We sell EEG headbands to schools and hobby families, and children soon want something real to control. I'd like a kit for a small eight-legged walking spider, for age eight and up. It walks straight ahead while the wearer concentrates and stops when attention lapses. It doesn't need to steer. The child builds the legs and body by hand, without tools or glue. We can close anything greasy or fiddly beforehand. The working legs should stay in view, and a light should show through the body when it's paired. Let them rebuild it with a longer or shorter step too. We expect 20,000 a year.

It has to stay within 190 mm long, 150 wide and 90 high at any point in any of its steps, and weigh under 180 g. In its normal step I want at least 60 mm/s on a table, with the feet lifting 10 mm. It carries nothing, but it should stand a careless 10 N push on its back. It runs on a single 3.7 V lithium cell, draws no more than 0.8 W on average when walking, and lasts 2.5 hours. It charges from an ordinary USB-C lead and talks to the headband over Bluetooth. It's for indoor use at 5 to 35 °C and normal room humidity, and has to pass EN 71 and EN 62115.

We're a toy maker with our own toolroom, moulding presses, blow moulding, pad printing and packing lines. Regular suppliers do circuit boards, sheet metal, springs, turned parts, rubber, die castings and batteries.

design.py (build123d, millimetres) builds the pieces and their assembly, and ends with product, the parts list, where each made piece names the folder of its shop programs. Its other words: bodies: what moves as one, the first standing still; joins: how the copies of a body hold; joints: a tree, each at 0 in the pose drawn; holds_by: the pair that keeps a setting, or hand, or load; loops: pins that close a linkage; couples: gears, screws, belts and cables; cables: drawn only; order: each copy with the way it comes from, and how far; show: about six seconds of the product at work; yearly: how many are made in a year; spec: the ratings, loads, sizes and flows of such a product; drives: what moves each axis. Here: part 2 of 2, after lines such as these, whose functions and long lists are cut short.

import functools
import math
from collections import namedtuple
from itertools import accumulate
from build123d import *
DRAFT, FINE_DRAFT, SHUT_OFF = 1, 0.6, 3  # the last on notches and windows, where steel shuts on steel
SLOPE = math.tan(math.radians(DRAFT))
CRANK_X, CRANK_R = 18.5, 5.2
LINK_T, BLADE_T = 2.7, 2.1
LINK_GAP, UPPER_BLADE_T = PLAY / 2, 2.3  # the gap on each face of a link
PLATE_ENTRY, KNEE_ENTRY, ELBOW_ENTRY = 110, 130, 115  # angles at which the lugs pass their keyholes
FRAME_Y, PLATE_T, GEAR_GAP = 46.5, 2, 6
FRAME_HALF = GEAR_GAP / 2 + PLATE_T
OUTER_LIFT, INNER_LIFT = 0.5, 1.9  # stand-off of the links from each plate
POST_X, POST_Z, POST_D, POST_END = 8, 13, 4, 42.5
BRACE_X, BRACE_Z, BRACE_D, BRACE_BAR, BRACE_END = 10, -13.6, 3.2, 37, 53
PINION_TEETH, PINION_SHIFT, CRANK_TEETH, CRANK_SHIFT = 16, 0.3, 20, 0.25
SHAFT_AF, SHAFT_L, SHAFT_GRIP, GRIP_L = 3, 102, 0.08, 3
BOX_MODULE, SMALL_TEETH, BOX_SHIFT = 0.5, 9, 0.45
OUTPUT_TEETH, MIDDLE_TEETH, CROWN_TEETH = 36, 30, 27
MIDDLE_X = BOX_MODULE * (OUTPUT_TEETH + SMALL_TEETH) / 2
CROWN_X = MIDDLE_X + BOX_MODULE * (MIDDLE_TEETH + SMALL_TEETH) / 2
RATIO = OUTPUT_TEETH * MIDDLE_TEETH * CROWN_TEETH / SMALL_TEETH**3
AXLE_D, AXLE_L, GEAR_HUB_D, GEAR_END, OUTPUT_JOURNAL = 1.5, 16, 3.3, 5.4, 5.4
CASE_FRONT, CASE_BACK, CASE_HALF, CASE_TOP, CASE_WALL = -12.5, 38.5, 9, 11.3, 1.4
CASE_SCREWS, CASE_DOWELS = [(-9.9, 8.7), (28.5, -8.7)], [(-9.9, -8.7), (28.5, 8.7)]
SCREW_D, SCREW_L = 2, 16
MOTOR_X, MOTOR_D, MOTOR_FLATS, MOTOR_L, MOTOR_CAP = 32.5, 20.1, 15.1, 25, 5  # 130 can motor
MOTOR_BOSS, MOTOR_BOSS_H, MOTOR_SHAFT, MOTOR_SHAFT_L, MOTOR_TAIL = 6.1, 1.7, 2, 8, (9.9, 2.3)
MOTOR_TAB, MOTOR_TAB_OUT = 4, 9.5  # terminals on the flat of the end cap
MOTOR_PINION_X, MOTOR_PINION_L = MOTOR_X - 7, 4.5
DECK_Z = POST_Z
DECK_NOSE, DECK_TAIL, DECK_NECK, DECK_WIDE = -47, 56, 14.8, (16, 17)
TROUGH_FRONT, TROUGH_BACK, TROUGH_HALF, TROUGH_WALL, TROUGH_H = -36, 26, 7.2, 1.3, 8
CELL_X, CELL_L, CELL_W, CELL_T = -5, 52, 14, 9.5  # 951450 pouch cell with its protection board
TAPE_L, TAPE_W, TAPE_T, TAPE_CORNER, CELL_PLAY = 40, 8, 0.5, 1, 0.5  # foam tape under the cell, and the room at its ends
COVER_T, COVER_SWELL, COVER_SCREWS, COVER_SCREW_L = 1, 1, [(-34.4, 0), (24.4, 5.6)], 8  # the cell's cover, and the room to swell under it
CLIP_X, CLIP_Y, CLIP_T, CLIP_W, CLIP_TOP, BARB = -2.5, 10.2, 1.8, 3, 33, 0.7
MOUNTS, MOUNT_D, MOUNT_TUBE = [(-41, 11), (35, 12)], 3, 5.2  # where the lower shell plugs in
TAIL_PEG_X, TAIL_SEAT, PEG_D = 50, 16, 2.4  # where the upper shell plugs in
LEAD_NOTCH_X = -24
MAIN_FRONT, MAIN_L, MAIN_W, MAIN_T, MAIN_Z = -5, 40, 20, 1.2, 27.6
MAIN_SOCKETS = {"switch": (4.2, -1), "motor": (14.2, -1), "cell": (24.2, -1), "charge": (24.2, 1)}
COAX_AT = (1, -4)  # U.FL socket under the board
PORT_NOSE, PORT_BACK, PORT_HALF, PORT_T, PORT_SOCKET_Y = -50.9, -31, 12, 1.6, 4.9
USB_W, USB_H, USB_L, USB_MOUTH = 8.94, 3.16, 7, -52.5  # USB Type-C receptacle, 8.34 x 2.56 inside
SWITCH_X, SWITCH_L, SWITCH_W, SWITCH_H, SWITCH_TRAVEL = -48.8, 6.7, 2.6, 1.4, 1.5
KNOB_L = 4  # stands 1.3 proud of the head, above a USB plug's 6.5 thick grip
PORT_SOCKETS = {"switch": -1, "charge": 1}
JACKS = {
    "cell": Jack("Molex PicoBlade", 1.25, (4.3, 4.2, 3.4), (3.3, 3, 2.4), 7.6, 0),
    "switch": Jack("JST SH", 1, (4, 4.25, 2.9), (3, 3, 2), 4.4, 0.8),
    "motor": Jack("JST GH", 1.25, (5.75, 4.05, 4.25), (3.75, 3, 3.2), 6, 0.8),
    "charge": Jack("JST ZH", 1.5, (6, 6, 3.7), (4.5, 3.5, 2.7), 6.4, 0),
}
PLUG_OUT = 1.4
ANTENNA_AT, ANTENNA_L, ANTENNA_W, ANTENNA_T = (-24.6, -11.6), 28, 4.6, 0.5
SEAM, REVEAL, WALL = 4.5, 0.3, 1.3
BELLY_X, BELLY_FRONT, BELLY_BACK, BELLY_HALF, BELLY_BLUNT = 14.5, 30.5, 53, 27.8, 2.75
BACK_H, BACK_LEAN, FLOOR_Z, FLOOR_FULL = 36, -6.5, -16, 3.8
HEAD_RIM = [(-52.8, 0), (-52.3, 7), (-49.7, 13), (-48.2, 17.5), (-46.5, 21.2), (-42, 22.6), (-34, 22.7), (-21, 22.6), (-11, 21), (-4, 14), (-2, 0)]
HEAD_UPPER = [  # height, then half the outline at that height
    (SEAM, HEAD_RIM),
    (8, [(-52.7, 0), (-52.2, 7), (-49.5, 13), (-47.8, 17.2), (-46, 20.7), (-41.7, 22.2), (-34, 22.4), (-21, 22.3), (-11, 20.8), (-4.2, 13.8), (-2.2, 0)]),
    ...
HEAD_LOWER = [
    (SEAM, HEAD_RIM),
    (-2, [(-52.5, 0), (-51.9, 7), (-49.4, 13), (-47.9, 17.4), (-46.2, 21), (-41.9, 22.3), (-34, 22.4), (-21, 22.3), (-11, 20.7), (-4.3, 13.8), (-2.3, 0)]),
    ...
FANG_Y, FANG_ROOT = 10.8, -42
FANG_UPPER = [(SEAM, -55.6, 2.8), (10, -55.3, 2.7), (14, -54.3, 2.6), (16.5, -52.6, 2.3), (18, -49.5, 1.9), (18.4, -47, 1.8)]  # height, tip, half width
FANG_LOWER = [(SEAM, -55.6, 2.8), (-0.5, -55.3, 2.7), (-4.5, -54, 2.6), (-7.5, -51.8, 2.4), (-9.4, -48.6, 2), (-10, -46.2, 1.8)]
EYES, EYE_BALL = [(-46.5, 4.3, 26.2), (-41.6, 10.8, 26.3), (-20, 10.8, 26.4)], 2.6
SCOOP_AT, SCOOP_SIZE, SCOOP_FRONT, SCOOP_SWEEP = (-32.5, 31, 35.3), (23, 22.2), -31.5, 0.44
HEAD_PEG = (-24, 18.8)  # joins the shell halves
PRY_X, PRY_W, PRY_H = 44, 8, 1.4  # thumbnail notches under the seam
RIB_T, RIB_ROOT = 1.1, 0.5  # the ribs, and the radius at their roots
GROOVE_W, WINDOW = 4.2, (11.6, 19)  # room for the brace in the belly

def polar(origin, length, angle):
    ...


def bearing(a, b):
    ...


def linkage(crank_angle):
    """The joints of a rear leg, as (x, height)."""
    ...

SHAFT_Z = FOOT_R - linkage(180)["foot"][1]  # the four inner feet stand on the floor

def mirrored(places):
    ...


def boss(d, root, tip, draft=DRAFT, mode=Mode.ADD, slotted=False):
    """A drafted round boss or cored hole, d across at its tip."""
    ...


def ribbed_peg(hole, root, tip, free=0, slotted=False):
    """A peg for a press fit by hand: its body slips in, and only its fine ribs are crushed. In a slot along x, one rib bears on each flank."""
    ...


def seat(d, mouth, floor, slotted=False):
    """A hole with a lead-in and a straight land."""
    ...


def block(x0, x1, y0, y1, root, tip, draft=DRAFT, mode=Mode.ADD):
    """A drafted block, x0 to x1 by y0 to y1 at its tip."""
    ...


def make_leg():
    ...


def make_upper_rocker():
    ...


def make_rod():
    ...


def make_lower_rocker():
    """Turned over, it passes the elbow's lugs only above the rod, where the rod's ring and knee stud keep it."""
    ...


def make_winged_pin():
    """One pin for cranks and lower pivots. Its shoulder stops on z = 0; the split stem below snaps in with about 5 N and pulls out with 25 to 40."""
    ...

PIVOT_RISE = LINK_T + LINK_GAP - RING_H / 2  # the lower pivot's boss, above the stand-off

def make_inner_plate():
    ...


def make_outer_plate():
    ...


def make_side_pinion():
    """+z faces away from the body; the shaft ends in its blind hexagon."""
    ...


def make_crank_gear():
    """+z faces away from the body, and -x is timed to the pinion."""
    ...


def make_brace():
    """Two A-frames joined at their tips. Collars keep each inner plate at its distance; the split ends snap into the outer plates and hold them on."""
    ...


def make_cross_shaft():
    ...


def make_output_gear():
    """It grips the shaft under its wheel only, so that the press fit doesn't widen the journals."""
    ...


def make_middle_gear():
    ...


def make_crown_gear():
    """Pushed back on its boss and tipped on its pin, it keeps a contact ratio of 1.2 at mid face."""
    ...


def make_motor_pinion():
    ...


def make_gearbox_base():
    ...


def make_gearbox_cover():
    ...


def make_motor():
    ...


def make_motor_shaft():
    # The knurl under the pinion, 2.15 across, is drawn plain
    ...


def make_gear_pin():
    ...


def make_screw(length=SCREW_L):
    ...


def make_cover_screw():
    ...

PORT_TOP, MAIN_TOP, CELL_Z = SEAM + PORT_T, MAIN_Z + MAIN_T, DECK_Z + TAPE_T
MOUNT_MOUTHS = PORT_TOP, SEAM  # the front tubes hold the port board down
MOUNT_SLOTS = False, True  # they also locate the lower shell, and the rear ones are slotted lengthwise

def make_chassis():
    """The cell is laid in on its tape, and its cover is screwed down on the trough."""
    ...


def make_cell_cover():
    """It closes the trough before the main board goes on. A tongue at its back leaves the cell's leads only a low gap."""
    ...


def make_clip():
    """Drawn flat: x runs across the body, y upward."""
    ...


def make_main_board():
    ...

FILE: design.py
def port_outline():
    x, y = MOUNTS[0]
    notch = MOUNT_D / 2 + 0.15
    half = [(PORT_NOSE, 6.3), (PORT_NOSE + 2.3, 10), (PORT_NOSE + 5.3, PORT_HALF), (x - notch, PORT_HALF), (x - notch, y - notch), (x + notch, y - notch), (x + notch, PORT_HALF), (PORT_BACK, PORT_HALF)]
    with BuildSketch(mode=Mode.PRIVATE) as outline:
        Polygon(*[(a, -b) for a, b in half], *half[::-1], align=None)
        fillet([v for v in outline.vertices() if abs(abs(v.Y) - y + notch) < 0.01], 1)
    return outline.sketch


def make_port_board():
    with BuildPart() as board:
        extrude(port_outline(), amount=PORT_T)
    return board.part


def make_usb_socket():
    """The mouth lies on x = 0, the board on z = 0."""
    with BuildPart() as usb:
        with BuildSketch(Plane.YZ):
            with Locations((0, -USB_H / 2)):
                SlotOverall(USB_W, USB_H)
        extrude(amount=USB_L)
        with BuildSketch(Plane.YZ):
            with Locations((0, -USB_H / 2)):
                SlotOverall(8.34, 2.56)
        extrude(amount=USB_L - 0.7, mode=Mode.SUBTRACT)
        with Locations((USB_L / 2 + 0.5, 0, -USB_H / 2)):
            Box(USB_L - 2, 6.69, 0.7)  # tongue
    return usb.part


def make_switch():
    with BuildPart() as switch:
        block(-SWITCH_W / 2, SWITCH_W / 2, -SWITCH_L / 2, SWITCH_L / 2, 0, SWITCH_H, draft=0)
        block(-SWITCH_W / 2, 0.2, -0.65 - SWITCH_TRAVEL / 2, 0.65 + SWITCH_TRAVEL / 2, 0.25, 1.2, draft=0, mode=Mode.SUBTRACT)
    return switch.part


def make_switch_knob():
    with BuildPart() as knob:
        block(-SWITCH_W / 2 - KNOB_L, 0.15, -0.65, 0.65, 0.3, 1.15, draft=0)
    return knob.part


def socket_for(jack):
    """The mouth lies on y = 0 and faces -y; the groove in its roof takes the plug's key."""
    (width, length, top), (w, deep, high) = jack.body, jack.pocket
    with BuildPart() as socket:
        block(-width / 2, width / 2, 0, length, 0, top, draft=0)
        block(-jack.tabs / 2, jack.tabs / 2, 0.6, 3.4, 0, 1.6, draft=0)
        block(-w / 2, w / 2, 0, deep, 0.4, 0.4 + high, draft=0, mode=Mode.SUBTRACT)
        block(-0.6, 0.6, 0, deep, 0.4 + high, top, draft=0, mode=Mode.SUBTRACT)
    return socket.part


def plug_for(jack):
    (width, _, top), (w, deep, high) = jack.body, jack.pocket
    with BuildPart() as plug:
        block(-w / 2 - 0.02, w / 2 + 0.02, 0, deep, 0.4, 0.4 + high, draft=0)  # held by friction
        block(-width / 2, width / 2, -PLUG_OUT, 0, 0.2, top - 0.2, draft=0)
        block(-0.5, 0.5, 0, deep, 0.4 + high, top - 0.2, draft=0)
    return plug.part


def make_socket():
    return socket_for(JACKS["cell"])


def make_plug():
    return plug_for(JACKS["cell"])


def make_sh_socket():
    return socket_for(JACKS["switch"])


def make_sh_plug():
    return plug_for(JACKS["switch"])


def make_gh_socket():
    return socket_for(JACKS["motor"])


def make_gh_plug():
    return plug_for(JACKS["motor"])


def make_zh_socket():
    return socket_for(JACKS["charge"])


def make_zh_plug():
    return plug_for(JACKS["charge"])


def make_cell():
    with BuildPart() as cell:
        Box(CELL_L, CELL_W, CELL_T, align=(Align.CENTER, Align.CENTER, Align.MIN))
        fillet(cell.edges().filter_by(Axis.X), 0.6)
        block(CELL_L / 2 - 4, CELL_L / 2, -CELL_W / 2, CELL_W / 2, CELL_T - 3, CELL_T, draft=0, mode=Mode.SUBTRACT)  # taped protection board
    return cell.part


def make_cell_tape():
    """Closed-cell foam with adhesive on both faces."""
    with BuildPart() as tape:
        with BuildSketch():
            RectangleRounded(TAPE_L, TAPE_W, TAPE_CORNER)
        extrude(amount=TAPE_T)
    return tape.part


def make_antenna():
    with BuildPart() as antenna:
        Box(ANTENNA_L, ANTENNA_W, ANTENNA_T, align=(Align.CENTER, Align.CENTER, Align.MIN))
        boss(1.6, ANTENNA_T, ANTENNA_T + 1.2, draft=15)  # solder joint of the lead
    return antenna.part


# Shell
def shrunk(half, inset):
    """The whole outline from its half, moved inward by inset."""
    points = half + [(x, -y) for x, y in half[-2:0:-1]]
    return [polar(p, inset, bearing(points[k - 1], points[(k + 1) % len(points)]) - 90) for k, p in enumerate(points)]


def eased(levels, count=14):
    """Levels at even steps, on curves through the given ones that never overshoot them."""
    rows = [[z, *(v for p in points for v in p)] for z, points in levels]
    steps = [math.hypot(b[0] - a[0], b[1] - a[1]) for a, b in zip(rows, rows[1:])]
    rates = [[(v - u) / h for u, v in zip(a, b)] for a, b, h in zip(rows, rows[1:], steps)]
    slopes = [rates[0], *([2 * p * q / (p + q) if p * q > 0 else 0 for p, q in zip(a, b)] for a, b in zip(rates, rates[1:])), [r / (2 if k == 0 else 1) for k, r in enumerate(rates[-1])]]
    out = []
    for i in range(count):
        s, k = i * sum(steps) / (count - 1), 0
        while k < len(steps) - 1 and s > steps[k]:
            s, k = s - steps[k], k + 1
        t, h = s / steps[k], steps[k]
        row = [(1 + 2 * t) * (1 - t) ** 2 * a + t * (1 - t) ** 2 * h * p + t * t * (3 - 2 * t) * b + t * t * (t - 1) * h * q for a, b, p, q in zip(rows[k], rows[k + 1], slopes[k], slopes[k + 1])]
        out.append((round(row[0], 6), list(zip(row[1::2], row[2::2]))))
    return out


def contour(points, z, pace):
    """A closed curve through the points, paced like the outline pace."""
    marks = [0, *accumulate(math.dist(a, b) for a, b in zip(pace, pace[1:] + pace[:1]))]
    return Wire([Edge.make_spline([(x, y, z) for x, y in points], periodic=True, parameters=marks)])


def lofted(levels, pace):
    return Solid.make_loft([contour(points, z, pace) for z, points in levels])


def sunk(z, rim, top, inset):
    """The height of a level once the crown is lowered by inset."""
    return rim + (z - rim) * (1 - inset / abs(top - rim))


def head(levels, inset):
    rim, top = levels[0][0], levels[-1][0]
    return lofted(eased([(sunk(z, rim, top, inset), shrunk(half, inset)) for z, half in levels], 18), shrunk(HEAD_RIM, 0))


def belly_outline(inset, size=1.0, lean=0.0, draft=0.0):
    points = []
    for k in range(24):
        c, s = polar((0, 0), 1, 15 * k)
        power, reach = (BELLY_BLUNT, BELLY_FRONT) if c < 0 else (2, BELLY_BACK)
        r = size / (abs(c) ** power + abs(s) ** power) ** (1 / power)
        points.append((BELLY_X + lean + r * c * (reach - inset - draft), r * s * (BELLY_HALF - inset - draft)))
    return points


def belly(rim, top, full, lean, inset):
    """Half of the abdomen, from its rim to its top; full is 2 for an elliptic profile, more for a squarer one."""
    levels = []
    for k in range(15):
        c, s = polar((0, 0), 1, k * (86 if full == 2 else 68) / 14)
        r = 1 / (c**full + s**full) ** (1 / full)
        z = sunk(rim + r * s * (top - rim), rim, top, inset)
        levels.append((z, belly_outline(inset, r * c, lean * (r * s) ** 2, SLOPE * abs(z - rim))))
    return lofted(levels, belly_outline(0))


def fang(rows, inset):
    rim, top = rows[0][0], rows[-1][0]
    def outline(tip, half):
        tip, half = tip + inset, max(half - inset, 0.6)
        middle = (tip + half + FANG_ROOT) / 2
        return shrunk([(tip, 0), (tip + 0.3 * half, 0.71 * half), (tip + 1.05 * half, 0.97 * half), (middle, half), (FANG_ROOT + inset, 0.9 * half), (FANG_ROOT + inset + half, 0)], 0)
    return lofted(eased([(sunk(z, rim, top, inset), outline(tip, half)) for z, tip, half in rows], 12), outline(*rows[2][1:]))


def scoop(side, inset):
    """The hollow beside the crown, behind the front eyes."""
    with BuildPart(mode=Mode.PRIVATE) as tool:
        with BuildSketch(Plane.XY):
            Ellipse(SCOOP_SIZE[0] + inset, SCOOP_SIZE[1] + inset)
            split(bisect_by=Plane.XZ, keep=Keep.BOTTOM)
        revolve(axis=Axis.X)
        split(bisect_by=Plane((SCOOP_FRONT - SCOOP_AT[0] - inset, -side * SCOOP_AT[1], SEAM + BACK_H / 2 - SCOOP_AT[2]), z_dir=(1, side * SCOOP_SWEEP, 0.1)))
    return Pos(SCOOP_AT[0], side * SCOOP_AT[1], SCOOP_AT[2]) * tool.part


@functools.cache
def upper_skin(inset=0.0):
    """The upper half as one solid; with an inset, the room that far inside it."""
    with BuildPart(mode=Mode.PRIVATE) as skin:
        add(head(HEAD_UPPER, inset))
        add([scoop(s, inset) for s in (-1, 1)], mode=Mode.SUBTRACT)
        add(belly(SEAM, SEAM + BACK_H, 2, BACK_LEAN, inset))
        with Locations((0, -FANG_Y), (0, FANG_Y)):
            add(fang(FANG_UPPER, inset))
        if not inset:
            with Locations(*((x, s * y, z) for x, y, z in EYES for s in (-1, 1))):
                Sphere(EYE_BALL, rotation=(90, 0, -90))
    return skin.part


@functools.cache
def lower_skin(inset=0.0):
    """The lower half as one solid, with the X-shaped groove for the brace."""
    with BuildPart(mode=Mode.PRIVATE) as skin:
        add(head(HEAD_LOWER, inset))
        add(belly(SEAM, FLOOR_Z, FLOOR_FULL, 0, inset))
        with Locations((0, -FANG_Y), (0, FANG_Y)):
            add(fang(FANG_LOWER, inset))
        for s in (-1, 1):
            with Locations(Rot(0, 0, s * bearing((0, 0), (BRACE_BAR, BRACE_X)))):
                half = GROOVE_W / 2 - 0.5 + inset
                block(-half, half, -BRACE_BAR, BRACE_BAR, FLOOR_Z - 1, BRACE_Z + 1.3 + inset, draft=12, mode=Mode.SUBTRACT)
    return skin.part


def notch(plane, width, tip, rim, reach, corner):
    """A drafted notch from the seam, with round corners at its tip, pushed through the wall."""
    with BuildSketch(plane, mode=Mode.PRIVATE) as outline:
        flare = abs(rim - tip) * math.tan(math.radians(SHUT_OFF))
        Polygon((-width / 2, tip), (width / 2, tip), (width / 2 + flare, rim), (-width / 2 - flare, rim), align=None)
        fillet([v for v in outline.vertices() if abs(v.Y - tip) < 0.01], corner)
    return Solid.extrude(outline.sketch.face(), plane.z_dir * reach)


def side_planes(x):
    return [Plane((x, s * 17, 0), x_dir=(-s, 0, 0), z_dir=(0, s, 0)) for s in (-1, 1)]


FRONT_PLANE = Plane((-49, 0, 0), x_dir=(0, -1, 0), z_dir=(-1, 0, 0))


def upper_notches():
    posts = [notch(plane, POST_D + 0.5, POST_Z + POST_D / 2 + 0.4, SEAM - 1, 14, 2) for x in (-POST_X, POST_X) for plane in side_planes(x)]
    return [*posts, notch(FRONT_PLANE, 5.2, PORT_TOP + SWITCH_H + 0.1, SEAM - 1, 6, 0.7)]


def lower_notches():
    shaft = [notch(plane, SHAFT_AF + 1.6, -2.4, SEAM + 2, 14, 2.2) for plane in side_planes(0)]
    pry = [notch(plane, PRY_W, SEAM - PRY_H, SEAM + 2, 14, 0.8) for plane in side_planes(PRY_X)]
    return [*shaft, *pry, notch(FRONT_PLANE, USB_W + 0.5, SEAM - USB_H - 0.25, SEAM + 2, 6, 1.6)]


def floor_window():
    """Where the brace's arms cross, under the gearbox."""
    with BuildPart(mode=Mode.PRIVATE) as window:
        block(-WINDOW[0] / 2, WINDOW[0] / 2, -WINDOW[1] / 2, WINDOW[1] / 2, FLOOR_Z - 1, 1.5 - CASE_TOP, draft=SHUT_OFF)
    return window.part


def rib_roots(shell, *places):
    """The edges along which the cross ribs at these x meet the wall."""
    skin = shell.faces().sort_by(SortBy.AREA)[-4:]  # head and abdomen, inside and outside
    return [e for e in skin.edges() if e.length > 2 * RIB_T and any(all(abs((e @ t).X - x) < RIB_T for t in (0, 0.5, 1)) for x in places)]


def make_upper_shell():
    roof = SEAM + BACK_H
    with BuildPart() as shell:
        add(upper_skin())
        add(upper_skin(WALL), mode=Mode.SUBTRACT)
        with BuildPart():
            with Locations((TAIL_PEG_X, 0)):
                boss(3.6, roof, TAIL_SEAT, draft=FINE_DRAFT)
                block(-RIB_T / 2, RIB_T / 2, -BELLY_HALF, BELLY_HALF, roof, TAIL_SEAT + 1, draft=FINE_DRAFT)
            for s in (-1, 1):
                with Locations((HEAD_PEG[0], s * HEAD_PEG[1])):
                    boss(3.2, roof, SEAM, draft=FINE_DRAFT)
                    block(-RIB_T / 2, RIB_T / 2, 0, s * 6, roof, SEAM + 1.5, draft=FINE_DRAFT)
                block(MOUNTS[0][0] - RIB_T / 2, MOUNTS[0][0] + RIB_T / 2, s * 7, s * BELLY_HALF, roof, DECK_Z + 0.3, draft=FINE_DRAFT)
            add(upper_skin(WALL / 2), mode=Mode.INTERSECT)
        fillet(rib_roots(shell, MOUNTS[0][0], TAIL_PEG_X), RIB_ROOT)
        with Locations(*mirrored([HEAD_PEG])):
            ribbed_peg(PEG_D, SEAM, SEAM - 3)
        with Locations((TAIL_PEG_X, 0)):
            ribbed_peg(PEG_D, TAIL_SEAT, CASE_TOP + 0.5)
        add(upper_notches(), mode=Mode.SUBTRACT)
        block(-14, -9, -8.8, 8.8, 20, CELL_Z + CELL_T + COVER_SWELL + COVER_T + 0.3, mode=Mode.SUBTRACT)  # the waist clears the cell's cover
    return shell.part


def make_lower_shell():
    with BuildPart() as shell:
        add(lower_skin())
        add(lower_skin(WALL), mode=Mode.SUBTRACT)
        with BuildPart(mode=Mode.SUBTRACT):
            block(-70, 80, -40, 40, SEAM - REVEAL, SEAM + 2, draft=0)
            add(lower_skin(REVEAL), mode=Mode.SUBTRACT)
        with BuildPart():
            for x, y in MOUNTS:
                for s in (-1, 1):
                    with Locations((x, s * y)):
                        boss(MOUNT_D + 0.8, FLOOR_Z, SEAM, draft=FINE_DRAFT)
                        block(-RIB_T / 2, RIB_T / 2, 0, s * 18, FLOOR_Z, SEAM - 1, draft=FINE_DRAFT)
                        if x < 0:
                            block(-RIB_T / 2, RIB_T / 2, 0, -s * 4, FLOOR_Z, SEAM, draft=FINE_DRAFT)  # carries the port board
            with Locations(*mirrored([HEAD_PEG])):
                boss(PEG_D + 2.6, FLOOR_Z, SEAM, draft=FINE_DRAFT)
            add(lower_skin(WALL / 2 + 0.2), mode=Mode.INTERSECT)
        fillet(rib_roots(shell, *(x for x, _ in MOUNTS)), RIB_ROOT)
        for mount, mouth, slotted in zip(MOUNTS, MOUNT_MOUTHS, MOUNT_SLOTS):
            with Locations(*mirrored([mount])):
                ribbed_peg(MOUNT_D, SEAM, mouth + 4, free=mouth - SEAM, slotted=slotted)
        with Locations(*mirrored([HEAD_PEG])):
            seat(PEG_D, SEAM, SEAM - 3.5)
            boss(PEG_D - 0.4, SEAM - 3.5, -10, mode=Mode.SUBTRACT)
        add(floor_window(), mode=Mode.SUBTRACT)
        add(lower_notches(), mode=Mode.SUBTRACT)
    return shell.part


# Placing
X, Y, Z = (1, 0, 0), (0, 1, 0), (0, 0, 1)


def at(x, y, z):
    return [x, y, SHAFT_Z + z]


def place(x, y, z, x_dir=X, z_dir=Z):
    return Location(Plane(at(x, y, z), x_dir=x_dir, z_dir=z_dir))


def across(sign):
    return 0, sign, 0


class Leg:
    """One linkage. side: the sign of y; end: -1 at the head, 1 at the tail; face: 1 outside its frame, -1 inside."""

    def __init__(self, number, side, end, face):
        self.number, self.side, self.end, self.out = number, side, end, side * face
        self.crank = (number + 1) // 2
        self.frame = 1 if side < 0 else 2
        self.plate = f"{'Outer' if face > 0 else 'Inner'} plate-{self.frame}"
        self.name = f"{'left' if side < 0 else 'right'} {'front' if end < 0 else 'rear'} {'outer' if face > 0 else 'inner'}"
        self.joints = linkage(0 if face > 0 else 180)
        self.base = side * FRAME_Y + self.out * (FRAME_HALF + (OUTER_LIFT if face > 0 else INNER_LIFT))

    def point(self, joint, rise):
        x, z = self.joints[joint]
        return self.end * x, self.base + self.out * rise, z

    def angle(self, start, end):
        return bearing(self.joints[start], self.joints[end])

    def link(self, start, end, rise, flat=False):
        x, z = polar((0, 0), 1, self.angle(start, end))
        return place(*self.point(start, rise), (self.end * x, 0, z), across(-self.end if flat else self.out))

    def pin(self, joint, rise):
        return place(*self.point(joint, rise), X, across(self.out))


SIDES = (-1, 1)
LEGS = [Leg(k + 1, *where) for k, where in enumerate((s, e, f) for s in SIDES for e in SIDES for f in (1, -1))]
FIRST, SECOND = LINK_GAP + LINK_T / 2, 2 * LINK_GAP + 1.5 * LINK_T  # the middles of the two layers of links
ON_MAIN = {name: place(x, s * (MAIN_W / 2 - JACKS[name].setback), MAIN_TOP, (-s, 0, 0)) for name, (x, s) in MAIN_SOCKETS.items()}
ON_PORT = {name: place(PORT_BACK - JACKS[name].setback, s * PORT_SOCKET_Y, PORT_TOP, Y) for name, s in PORT_SOCKETS.items()}

if __name__ == "__main__":
    leg, upper_rocker, rod, lower_rocker = make_leg(), make_upper_rocker(), make_rod(), make_lower_rocker()
    winged_pin, crank_gear, side_pinion = make_winged_pin(), make_crank_gear(), make_side_pinion()
    inner_plate, outer_plate = make_inner_plate(), make_outer_plate()
    gear_pin, screw, cover_screw = make_gear_pin(), make_screw(), make_cover_screw()
    sh_socket, sh_plug, zh_socket, zh_plug = make_sh_socket(), make_sh_plug(), make_zh_socket(), make_zh_plug()
    assembly = Compound(children=[
        place(0, 0, 0) * make_chassis(),  # Chassis-1
        place(0, 0, 0) * make_upper_shell(),  # Upper shell-1
        place(0, 0, 0) * make_lower_shell(),  # Lower shell-1
        place(CLIP_X, 0, 0, Y, X) * make_clip(),  # Clip-1
        place(0, 0, 0) * make_cell_cover(),  # Cell cover-1
        *[place(x, y, DECK_Z + TROUGH_H + COVER_T) * cover_screw for x, y in COVER_SCREWS],  # Cover screw
        place(0, 0, BRACE_Z) * make_brace(),  # Cross brace-1
        place(0, 0, 0, X, Y) * make_gearbox_base(),  # Gearbox base-1
        place(0, 0, 0, X, across(-1)) * make_gearbox_cover(),  # Gearbox cover-1
        *[place(x, -CASE_HALF, z, X, across(-1)) * screw for x, z in CASE_SCREWS],  # Gearbox screw
        *[place(x, -AXLE_L / 2, 0, X, Y) * gear_pin for x in (MIDDLE_X, CROWN_X)],  # Gear pin
        place(MOTOR_X, 0, 0, Z, (-1, 0, 0)) * make_motor(),  # Motor-1
        place(MOTOR_X, 0, 0, Z, (-1, 0, 0)) * make_motor_shaft(),  # Motor shaft-1
        place(MOTOR_PINION_X, 0, 0, Y, X) * make_motor_pinion(),  # Motor pinion-1
        place(CROWN_X, 0, 0, X, Y) * make_crown_gear(),  # Crown gear-1
        place(MIDDLE_X, 0, 0, X, Y) * make_middle_gear(),  # Middle gear-1
        place(0, 0, 0, X, Y) * make_output_gear(),  # Output gear-1
        place(0, 0, 0, X, Y) * make_cross_shaft(),  # Cross shaft-1
        *[place(0, s * (FRAME_Y - GEAR_GAP / 2), 0, (s, 0, 0), across(-s)) * inner_plate for s in SIDES],  # Inner plate
        *[place(0, s * (FRAME_Y + GEAR_GAP / 2), 0, (-s, 0, 0), across(s)) * outer_plate for s in SIDES],  # Outer plate
        *[place(0, s * FRAME_Y, 0, X, across(s)) * side_pinion for s in SIDES],  # Side pinion
        *[place(e * CRANK_X, s * FRAME_Y, 0, (e, 0, 0), across(s)) * crank_gear for s in SIDES for e in SIDES],  # Crank gear
        *[g.link("upper", "hip", LINK_GAP) * upper_rocker for g in LEGS],  # Upper rocker
        *[g.link("pin", "knee", LINK_GAP) * rod for g in LEGS],  # Connecting rod
        *[g.link("hip", "knee", SECOND, flat=True) * leg for g in LEGS],  # Leg
        *[g.link("elbow", "lower", SECOND, flat=True) * lower_rocker for g in LEGS],  # Lower rocker
        *[g.pin("pin", 0) * winged_pin for g in LEGS],  # Crank pin
        *[g.pin("lower", PIVOT_RISE) * winged_pin for g in LEGS],  # Pivot pin
        place(CELL_X, 0, DECK_Z) * make_cell_tape(),  # Cell tape-1
        place(CELL_X, 0, CELL_Z) * make_cell(),  # Cell-1
        place(*ANTENNA_AT, DECK_Z) * make_antenna(),  # Antenna-1
        place(0, 0, MAIN_Z) * make_main_board(),  # Main board-1
        place(0, 0, SEAM) * make_port_board(),  # Port board-1
        place(USB_MOUTH, 0, SEAM) * make_usb_socket(),  # USB socket-1
        place(SWITCH_X, 0, PORT_TOP) * make_switch(),  # Power switch-1
        place(SWITCH_X, SWITCH_TRAVEL / 2, PORT_TOP) * make_switch_knob(),  # Switch knob-1
        ON_MAIN["cell"] * make_socket(),  # Socket-1
        ON_MAIN["cell"] * make_plug(),  # Plug-1
        ON_MAIN["motor"] * make_gh_socket(),  # GH socket-1
        ON_MAIN["motor"] * make_gh_plug(),  # GH plug-1
        *[board["switch"] * sh_socket for board in (ON_MAIN, ON_PORT)],  # SH socket
        *[board["switch"] * sh_plug for board in (ON_MAIN, ON_PORT)],  # SH plug
        *[board["charge"] * zh_socket for board in (ON_MAIN, ON_PORT)],  # ZH socket
        *[board["charge"] * zh_plug for board in (ON_MAIN, ON_PORT)],  # ZH plug
    ])


# The product
def moulded(folder, material, finish):
    return {"folder": folder, "material": material, "finish": finish}


def bought(name, material, finish, grams):
    return {"bought": name, "material": material, "finish": finish, "grams": grams}


def connector(lead, socket, plug):
    jack = JACKS[lead]
    return {
        socket: bought(f"wire-to-board socket, {jack.series}, {jack.pitch} mm, 2 pole, right angle, 1 A", "PA6", "white plastic", 0.1),
        plug: bought(f"keyed crimp plug, {jack.series}, {jack.pitch} mm, 2 pole, 1 A", "PA6", "white plastic", 0.05),
    }


def hinge(name, on, moves, point, axis=Y):
    return {"name": name, "type": "hinge", "on": on, "moves": moves, "at": at(*point), "axis": axis}


def put(copies, way=Z, travel=30, **more):
    return {"put": [copies] if isinstance(copies, str) else copies, "from": way, "travel": travel, **more}


def group(name, first, *steps):
    return {"group": name, "steps": [{"put": [first] if isinstance(first, str) else first}, *steps]}


def bayonet(g, copy, joint, angle, way):
    """The copy comes off by turning to its keyhole, then lifting."""
    return put(copy, across(way * g.out), 8, turn={"at": at(*g.point(joint, FIRST)), "axis": across(-g.end), "angle": (angle + 180) % 360 - 180})


def leg_group(g):
    n = g.number
    return group(
        f"{g.name} leg", f"Leg-{n}",
        bayonet(g, f"Connecting rod-{n}", "knee", g.angle("knee", "hip") + KNEE_ENTRY - g.angle("knee", "pin"), -1),
        bayonet(g, f"Lower rocker-{n}", "elbow", g.angle("elbow", "pin") + ELBOW_ENTRY - g.angle("elbow", "lower"), 1),
        bayonet(g, f"Upper rocker-{n}", "hip", g.angle("knee", "hip") - g.angle("hip", "upper"), -1),
    )


def side_group(k, side):
    legs, steps = [g for g in LEGS if g.side == side], []
    for g in legs:
        steps += [bayonet(g, f"@{g.name} leg", "upper", PLATE_ENTRY - g.angle("upper", "hip"), 1), put([f"Crank pin-{g.number}", f"Pivot pin-{g.number}"], across(g.out), 16)]
    gears = [put(f"Side pinion-{k}", across(side)), put([f"Crank gear-{2 * k - 1}", f"Crank gear-{2 * k}"], across(side))]
    return [*map(leg_group, legs), group(f"side {k}", f"Inner plate-{k}", *gears, put(f"Outer plate-{k}", across(side)), *steps)]


def wire(finish, *points, d=0.8):
    """A lead through (point, direction) pairs on the chassis."""
    return {"d": d, "finish": finish, "through": [["frame", at(*p), list(way)] for p, way in points]}

def main_plug(name, pole):
    """Where a lead enters its plug; pole 1 is the red one, on pin 1."""
    (x, s), jack = MAIN_SOCKETS[name], JACKS[name]
    return (x + s * pole * jack.pitch / 2, s * (MAIN_W / 2 - jack.setback + PLUG_OUT), MAIN_TOP + jack.body[2] / 2), across(-s)


def jumper(name, pole):
    """From the port board, round the edge of the chassis and over its posts, to the main board."""
    (x, _, _), _ = end = main_plug(name, pole)
    s, jack = PORT_SOCKETS[name], JACKS[name]
    shift = s * pole * jack.pitch / 2
    return [
        ((PORT_BACK - jack.setback + PLUG_OUT, s * (PORT_SOCKET_Y - shift), PORT_TOP + jack.body[2] / 2), X),
        ((LEAD_NOTCH_X + shift, s * 10.5, 7), across(s)),
        ((LEAD_NOTCH_X + shift, s * (DECK_NECK - 0.1), DECK_Z - 0.8), Z),
        ((-16, s * 13.8, 19 - shift), X),
        ((x - 7, s * 14.8, 19.5 - shift), X),
        ((x, s * 15.2, 25.5), Z),
        end,
    ]


def motor_lead(pole):
    (x, _, _), _ = end = main_plug("motor", pole)
    shift = -pole * JACKS["motor"].pitch / 2
    return [
        ((MOTOR_X + MOTOR_L - MOTOR_CAP / 2 - 0.2, 0.7 - MOTOR_TAB_OUT, pole * MOTOR_TAB), (-1, -0.4, 0)),
        ((43, -16, 8 - shift), (-1, -0.4, 1)),
        ((32, -18, 18 - shift), (-1, 0, 0.2)),
        ((x + 6, -17.3 + shift, 19.8 - shift), (-1, 0, 0.1)),
        ((x, -15.2, 25.5), Z),
        end,
    ]


def cell_lead(pole):
    (x, _, _), _ = end = main_plug("cell", pole)
    shift = -pole * JACKS["cell"].pitch / 2
    return [((CELL_X + CELL_L / 2, shift, CELL_Z + 5.5), X), ((x + 1.2, -2.5, 22.6), (0, -0.7, 1)), ((x, -11.5, 23.4), across(-1)), ((x, -15.2, 26.8), Z), end]


BLUE, SMOKE, CLEAR = "translucent #2848c8 plastic", "#55565a plastic", "clear"
MOTOR_FREE_RPM, MOTOR_TORQUE, MOTOR_STALL, GEARBOX_EFFICIENCY = 9000, 0.0007, 0.0022, 0.72
CELL_VOLTS, DIODE_DROP = 3.7, 0.3
MOTOR_SUPPLY = 1 - DIODE_DROP / CELL_VOLTS  # the share of its rated voltage that reaches the motor
MOTOR_RPM = MOTOR_FREE_RPM * (MOTOR_SUPPLY - MOTOR_TORQUE / MOTOR_STALL)
MOTOR = f"small brushed DC motor 130, 3.7 V, {MOTOR_FREE_RPM} rpm free, 0.6 A stalled, knurled shaft {MOTOR_SHAFT} x {MOTOR_SHAFT_L}, with suppression capacitor"
SWITCH = f"slide switch SPDT MSK-12C02, right angle, knob {KNOB_L} long, 50 mA"
CONNECTORS = {"cell": ("Socket", "Plug"), "switch": ("SH socket", "SH plug"), "motor": ("GH socket", "GH plug"), "charge": ("ZH socket", "ZH plug")}
MAIN_PAIRS = [[f"{piece}-1" for piece in CONNECTORS[lead]] for lead in MAIN_SOCKETS]  # each a socket and its plug
PORT_PAIRS = [[f"{piece}-2" for piece in CONNECTORS[lead]] for lead in PORT_SOCKETS]
POLES = ((1, "red plastic"), (-1, "black plastic"))
STEP = -360 * CRANK_TEETH / PINION_TEETH  # one step forward, in degrees of the cross shaft

product = {
    "name": "Spider assembly toy",
    "yearly": 20000,
    "pieces": {
        "Chassis": moulded("chassis", "ABS", BLUE),
        "Upper shell": moulded("upper_shell", "ABS", SMOKE),
        "Lower shell": moulded("lower_shell", "ABS", SMOKE),
        "Clip": moulded("clip", "ABS", BLUE),
        "Cell cover": moulded("cell_cover", "ABS", BLUE),
        "Cross brace": moulded("brace", "ABS", BLUE),
        "Gearbox base": moulded("gearbox_base", "ABS", SMOKE),
        "Gearbox cover": moulded("gearbox_cover", "ABS", SMOKE),
        "Motor pinion": moulded("motor_pinion", "acetal (POM)", "white plastic"),
        "Crown gear": moulded("crown_gear", "PA6", "white plastic"),
        "Middle gear": moulded("middle_gear", "acetal (POM)", "white plastic"),
        "Output gear": moulded("output_gear", "PA6", "white plastic"),
        "Inner plate": moulded("inner_plate", "ABS", BLUE),
        "Outer plate": moulded("outer_plate", "ABS", BLUE),
        "Side pinion": moulded("side_pinion", "ABS", BLUE),
        "Crank gear": moulded("crank_gear", "ABS", BLUE),
        "Crank pin": moulded("winged_pin", "ABS", BLUE),
        "Pivot pin": moulded("winged_pin", "ABS", BLUE),
        "Upper rocker": moulded("upper_rocker", "PC", CLEAR),
        "Connecting rod": moulded("rod", "PC", CLEAR),
        "Leg": moulded("leg", "PC", CLEAR),
        "Lower rocker": moulded("lower_rocker", "PC", CLEAR),
        "Cross shaft": {"folder": "cross_shaft", "material": "mild steel S235", "finish": "nickel"},  # free of lead, as children handle it
        "Cell tape": {"folder": "cell_tape", "material": "foam", "finish": "white plastic"},
        "Main board": {"folder": "main_board", "material": "FR4", "finish": "green plastic"},
        "Port board": {"folder": "port_board", "material": "FR4", "finish": "green plastic"},
        "Gearbox screw": {"bought": f"TAPPING {SCREW_D}x{SCREW_L}"},
        "Cover screw": {"bought": f"TAPPING {SCREW_D}x{COVER_SCREW_L}"},
        "Gear pin": {"bought": f"ISO2338 {AXLE_D}x{AXLE_L}"},
        "Motor": bought(MOTOR, "steel", "zinc steel", 16.6),
        "Motor shaft": bought(MOTOR, "steel", "steel", 0.27),
        "Cell": bought("lithium polymer pouch cell 951450, 3.7 V, 700 mAh, with protection board, PTC thermistor and two leads", "aluminium", "aluminium", 13),
        "Antenna": bought("2.4 GHz self-adhesive strip antenna with 0.81 mm coaxial lead and U.FL plug", "FR4", "black plastic", 0.3),
        "USB socket": bought("USB-C receptacle, 6 pin, surface mount, 5 V 3 A", "stainless steel", "steel", 0.5),
        "Power switch": bought(SWITCH, "steel", "zinc steel", 0.1),
        "Switch knob": bought(SWITCH, "PA6", "black plastic", 0.01),
        **{name: piece for lead, names in CONNECTORS.items() for name, piece in connector(lead, *names).items()},
    },
    "bodies": {
        "frame": ["Chassis-1"],
        "shaft": ["Cross shaft-1", "Output gear-1", "Side pinion-1", "Side pinion-2"],
        "middle gear": ["Middle gear-1"],
        "crown gear": ["Crown gear-1"],
        "rotor": ["Motor shaft-1", "Motor pinion-1"],
        "knob": ["Switch knob-1"],
        **{f"crank {k}": [f"Crank gear-{k}", f"Crank pin-{2 * k - 1}", f"Crank pin-{2 * k}"] for k in range(1, 5)},
        **{f"{g.name} {link.lower()}": [f"{link}-{g.number}"] for g in LEGS for link in ("Connecting rod", "Lower rocker", "Upper rocker", "Leg")},
    },
    "joins": [
        ["Output gear-1", "Cross shaft-1", "press"],  # the hexagon carries the torque, and the pinions' blind ends keep the shaft in
        ["Motor pinion-1", "Motor shaft-1", "press"],
        ["Gearbox base-1", "Chassis-1", "press"],
        ["Gearbox cover-1", "Chassis-1", "press"],
        ["Lower shell-1", "Chassis-1", "press"],
        ["Upper shell-1", "Lower shell-1", "press"],
        ["Upper shell-1", "Chassis-1", "press"],
        ["Main board-1", "Chassis-1", "press"],
        ["Cell tape-1", "Chassis-1", "glue"],
        ["Cell-1", "Cell tape-1", "glue"],  # by the tape's own adhesive, which peels
        ["Clip-1", "Chassis-1", "snap"],
        ["Antenna-1", "Chassis-1", "glue"],  # by its own adhesive backing
        ["USB socket-1", "Port board-1", "solder"],
        ["Power switch-1", "Port board-1", "solder"],
        *[[socket, "Main board-1", "solder"] for socket, _ in MAIN_PAIRS],
        *[[socket, "Port board-1", "solder"] for socket, _ in PORT_PAIRS],
        *[[plug, socket, "press"] for socket, plug in MAIN_PAIRS + PORT_PAIRS],  # a friction lock or a latch that the fingers undo
        *[[f"Outer plate-{k}", f"Inner plate-{k}", "press"] for k in (1, 2)],
        *[[f"Inner plate-{k}", "Chassis-1", "press"] for k in (1, 2)],
        *[["Cross brace-1", f"Outer plate-{k}", "snap"] for k in (1, 2)],
        *[[f"Crank pin-{g.number}", f"Crank gear-{g.crank}", "snap"] for g in LEGS],
        *[[f"Pivot pin-{g.number}", g.plate, "snap"] for g in LEGS],
    ],
    # The other hinges have no range of their own; the linkage swings the lower pivots 38 degrees, the upper pivots 37 and the hips 43
    "joints": [
        hinge("shaft", "frame", "shaft", (0, 0, 0)),
        hinge("middle gear", "frame", "middle gear", (MIDDLE_X, 0, 0)),
        hinge("crown gear", "frame", "crown gear", (CROWN_X, 0, 0)),
        hinge("rotor", "frame", "rotor", (MOTOR_X, 0, 0), X),
        {"name": "power", "type": "slide", "on": "frame", "moves": "knob", "at": at(SWITCH_X, 0, PORT_TOP + SWITCH_H / 2), "axis": Y, "range": [-SWITCH_TRAVEL, 0], "holds_by": ["Switch knob-1", "Power switch-1"]},
        *[hinge(f"crank {g.crank}", "frame", f"crank {g.crank}", (g.end * CRANK_X, g.side * FRAME_Y, 0)) for g in LEGS[::2]],
        *[hinge(f"{g.name} crank pin", f"crank {g.crank}", f"{g.name} connecting rod", g.point("pin", FIRST)) for g in LEGS],
        *[hinge(f"{g.name} lower pivot", "frame", f"{g.name} lower rocker", g.point("lower", SECOND)) for g in LEGS],
        *[hinge(f"{g.name} upper pivot", "frame", f"{g.name} upper rocker", g.point("upper", FIRST)) for g in LEGS],
        *[hinge(f"{g.name} hip", f"{g.name} upper rocker", f"{g.name} leg", g.point("hip", SECOND)) for g in LEGS],
    ],
    "loops": [{"between": [f"{g.name} connecting rod", f"{g.name} {link}"], "at": at(*g.point(joint, SECOND)), "axis": Y} for g in LEGS for link, joint in (("lower rocker", "elbow"), ("leg", "knee"))],
    "couples": [
        {"follows": "middle gear", "drive": "shaft", "ratio": -OUTPUT_TEETH / SMALL_TEETH, "between": ["Middle gear-1", "Output gear-1"]},
        {"follows": "crown gear", "drive": "middle gear", "ratio": -MIDDLE_TEETH / SMALL_TEETH, "between": ["Crown gear-1", "Middle gear-1"]},
        {"follows": "rotor", "drive": "crown gear", "ratio": CROWN_TEETH / SMALL_TEETH, "between": ["Motor pinion-1", "Crown gear-1"]},
        *[{"follows": f"crank {g.crank}", "drive": "shaft", "ratio": -PINION_TEETH / CRANK_TEETH, "between": [f"Crank gear-{g.crank}", f"Side pinion-{g.frame}"]} for g in LEGS[::2]],
    ],
    # Walking asks 11 N mm of the shaft on average and 20 at most.
    "drives": [{"joint": "shaft", "by": ["Motor-1", "Motor shaft-1"], "rated": round(MOTOR_TORQUE * RATIO * GEARBOX_EFFICIENCY, 3), "peak": round(MOTOR_SUPPLY * MOTOR_STALL * RATIO * GEARBOX_EFFICIENCY, 3), "speed": round(6 * MOTOR_RPM / RATIO), "brake": False}],
    # VBAT, 3.7 V from the protected cell, 0.7 A at most: cell lead to J1 of the main board, then the resettable fuse F1.
    # VBUS, 5 V 0.3 A from the USB-C socket: over the charge jumper (J4) to the main board's MCP73831 charger, which feeds VBAT.
    # VSYS, 3.7 V 0.7 A through Q1: the power switch pulls its gate down through 1k and the switch jumper (J2), and so cuts the drive too. It feeds the blue lamp.
    # Motor, 0.6 A stalled: from VSYS through D3 and the motor lead (J3) to Q2, with flyback diode D2; the controller reads a stall on R4. Plugs and 28 AWG wires bear 1 A.
    # 3 V, 30 mA from the MCP1700: controller and Bluetooth module, whose coaxial lead runs to the antenna.
    # No plug mates with a wrong socket: the cell's plug is a PicoBlade, the motor's a GH, the switch jumper's two are SH and the charge jumper's ZH.
    "cables": [
        *[wire(finish, *jumper(name, pole)) for name in ("switch", "charge") for pole, finish in POLES],
        *[wire(finish, *motor_lead(pole)) for pole, finish in POLES],
        *[wire(finish, *cell_lead(pole)) for pole, finish in POLES],
        wire("black plastic", ((ANTENNA_AT[0] + 0.8, ANTENNA_AT[1], DECK_Z + 1.2), X), ((-13, -11, 19), (1, 0, 1)), ((-8, -10.2, 24.9), (0.3, 1, 0.9)), ((-6.5, -7, MAIN_Z - 1.6), (0.5, 1, 0)), ((COAX_AT[0] - 2.8, COAX_AT[1], MAIN_Z - 1.6), X), ((*COAX_AT, MAIN_Z - 0.2), (1, 0, 1))),
    ],
    "order": [
        group("motor", ["Motor-1", "Motor shaft-1"], put("Motor pinion-1", (-1, 0, 0), 12)),
        group("axle", "Cross shaft-1", put("Output gear-1", Y, 65)),
        group(
            "drive", "Gearbox base-1",
            put(["Gear pin-1", "Gear pin-2"], across(-1)), put("Middle gear-1", across(-1)), put("@axle", across(-1), 70), put("@motor", across(-1)),
            put("Crown gear-1", across(-1)), put("Gearbox cover-1", across(-1), 60), put(["Gearbox screw-1", "Gearbox screw-2"], across(-1)),
        ),
        group("main board", "Main board-1", put([socket for socket, _ in MAIN_PAIRS])),
        group("port board", "Port board-1", put("USB socket-1", (0, 0, -1)), put(["Power switch-1", "Switch knob-1"]), put([socket for socket, _ in PORT_PAIRS]), put([plug for _, plug in PORT_PAIRS], X, 10)),
        group("belly", "Lower shell-1", put("@port board")),
        *side_group(1, -1),
        *side_group(2, 1),
        {"put": ["Chassis-1"]},
        put("@drive", (0, 0, -1)),
        put("Cell tape-1"),
        put("Cell-1"),
        put("Cell cover-1"),
        put(["Cover screw-1", "Cover screw-2"]),
        put("Antenna-1"),
        put("@main board"),  # the antenna's plug, drawn as the end of its lead, goes on first
        put("Clip-1"),
        put(["GH plug-1", "Plug-1"], across(-1), 25),
        put("@belly", (0, 0, -1), 35),
        put("SH plug-1", across(-1), 25),
        put("ZH plug-1", Y, 25),
        put("@side 1", across(-1), 40),
        put("@side 2", Y, 40),
        put("Cross brace-1", (0, 0, -1), 25),
        put("Upper shell-1", Z, 50),
    ],
    "show": [
        {"move": {"power": -SWITCH_TRAVEL}, "seconds": 0.4},
        {"light": True, "seconds": 0.6},
        {"move": {"shaft": 4 * STEP}, "seconds": 5, "steady": True},
    ],
    "spec": {"grams": 160, "volts": CELL_VOLTS, "watts": 0.8, "run_hours": 2.5},
}
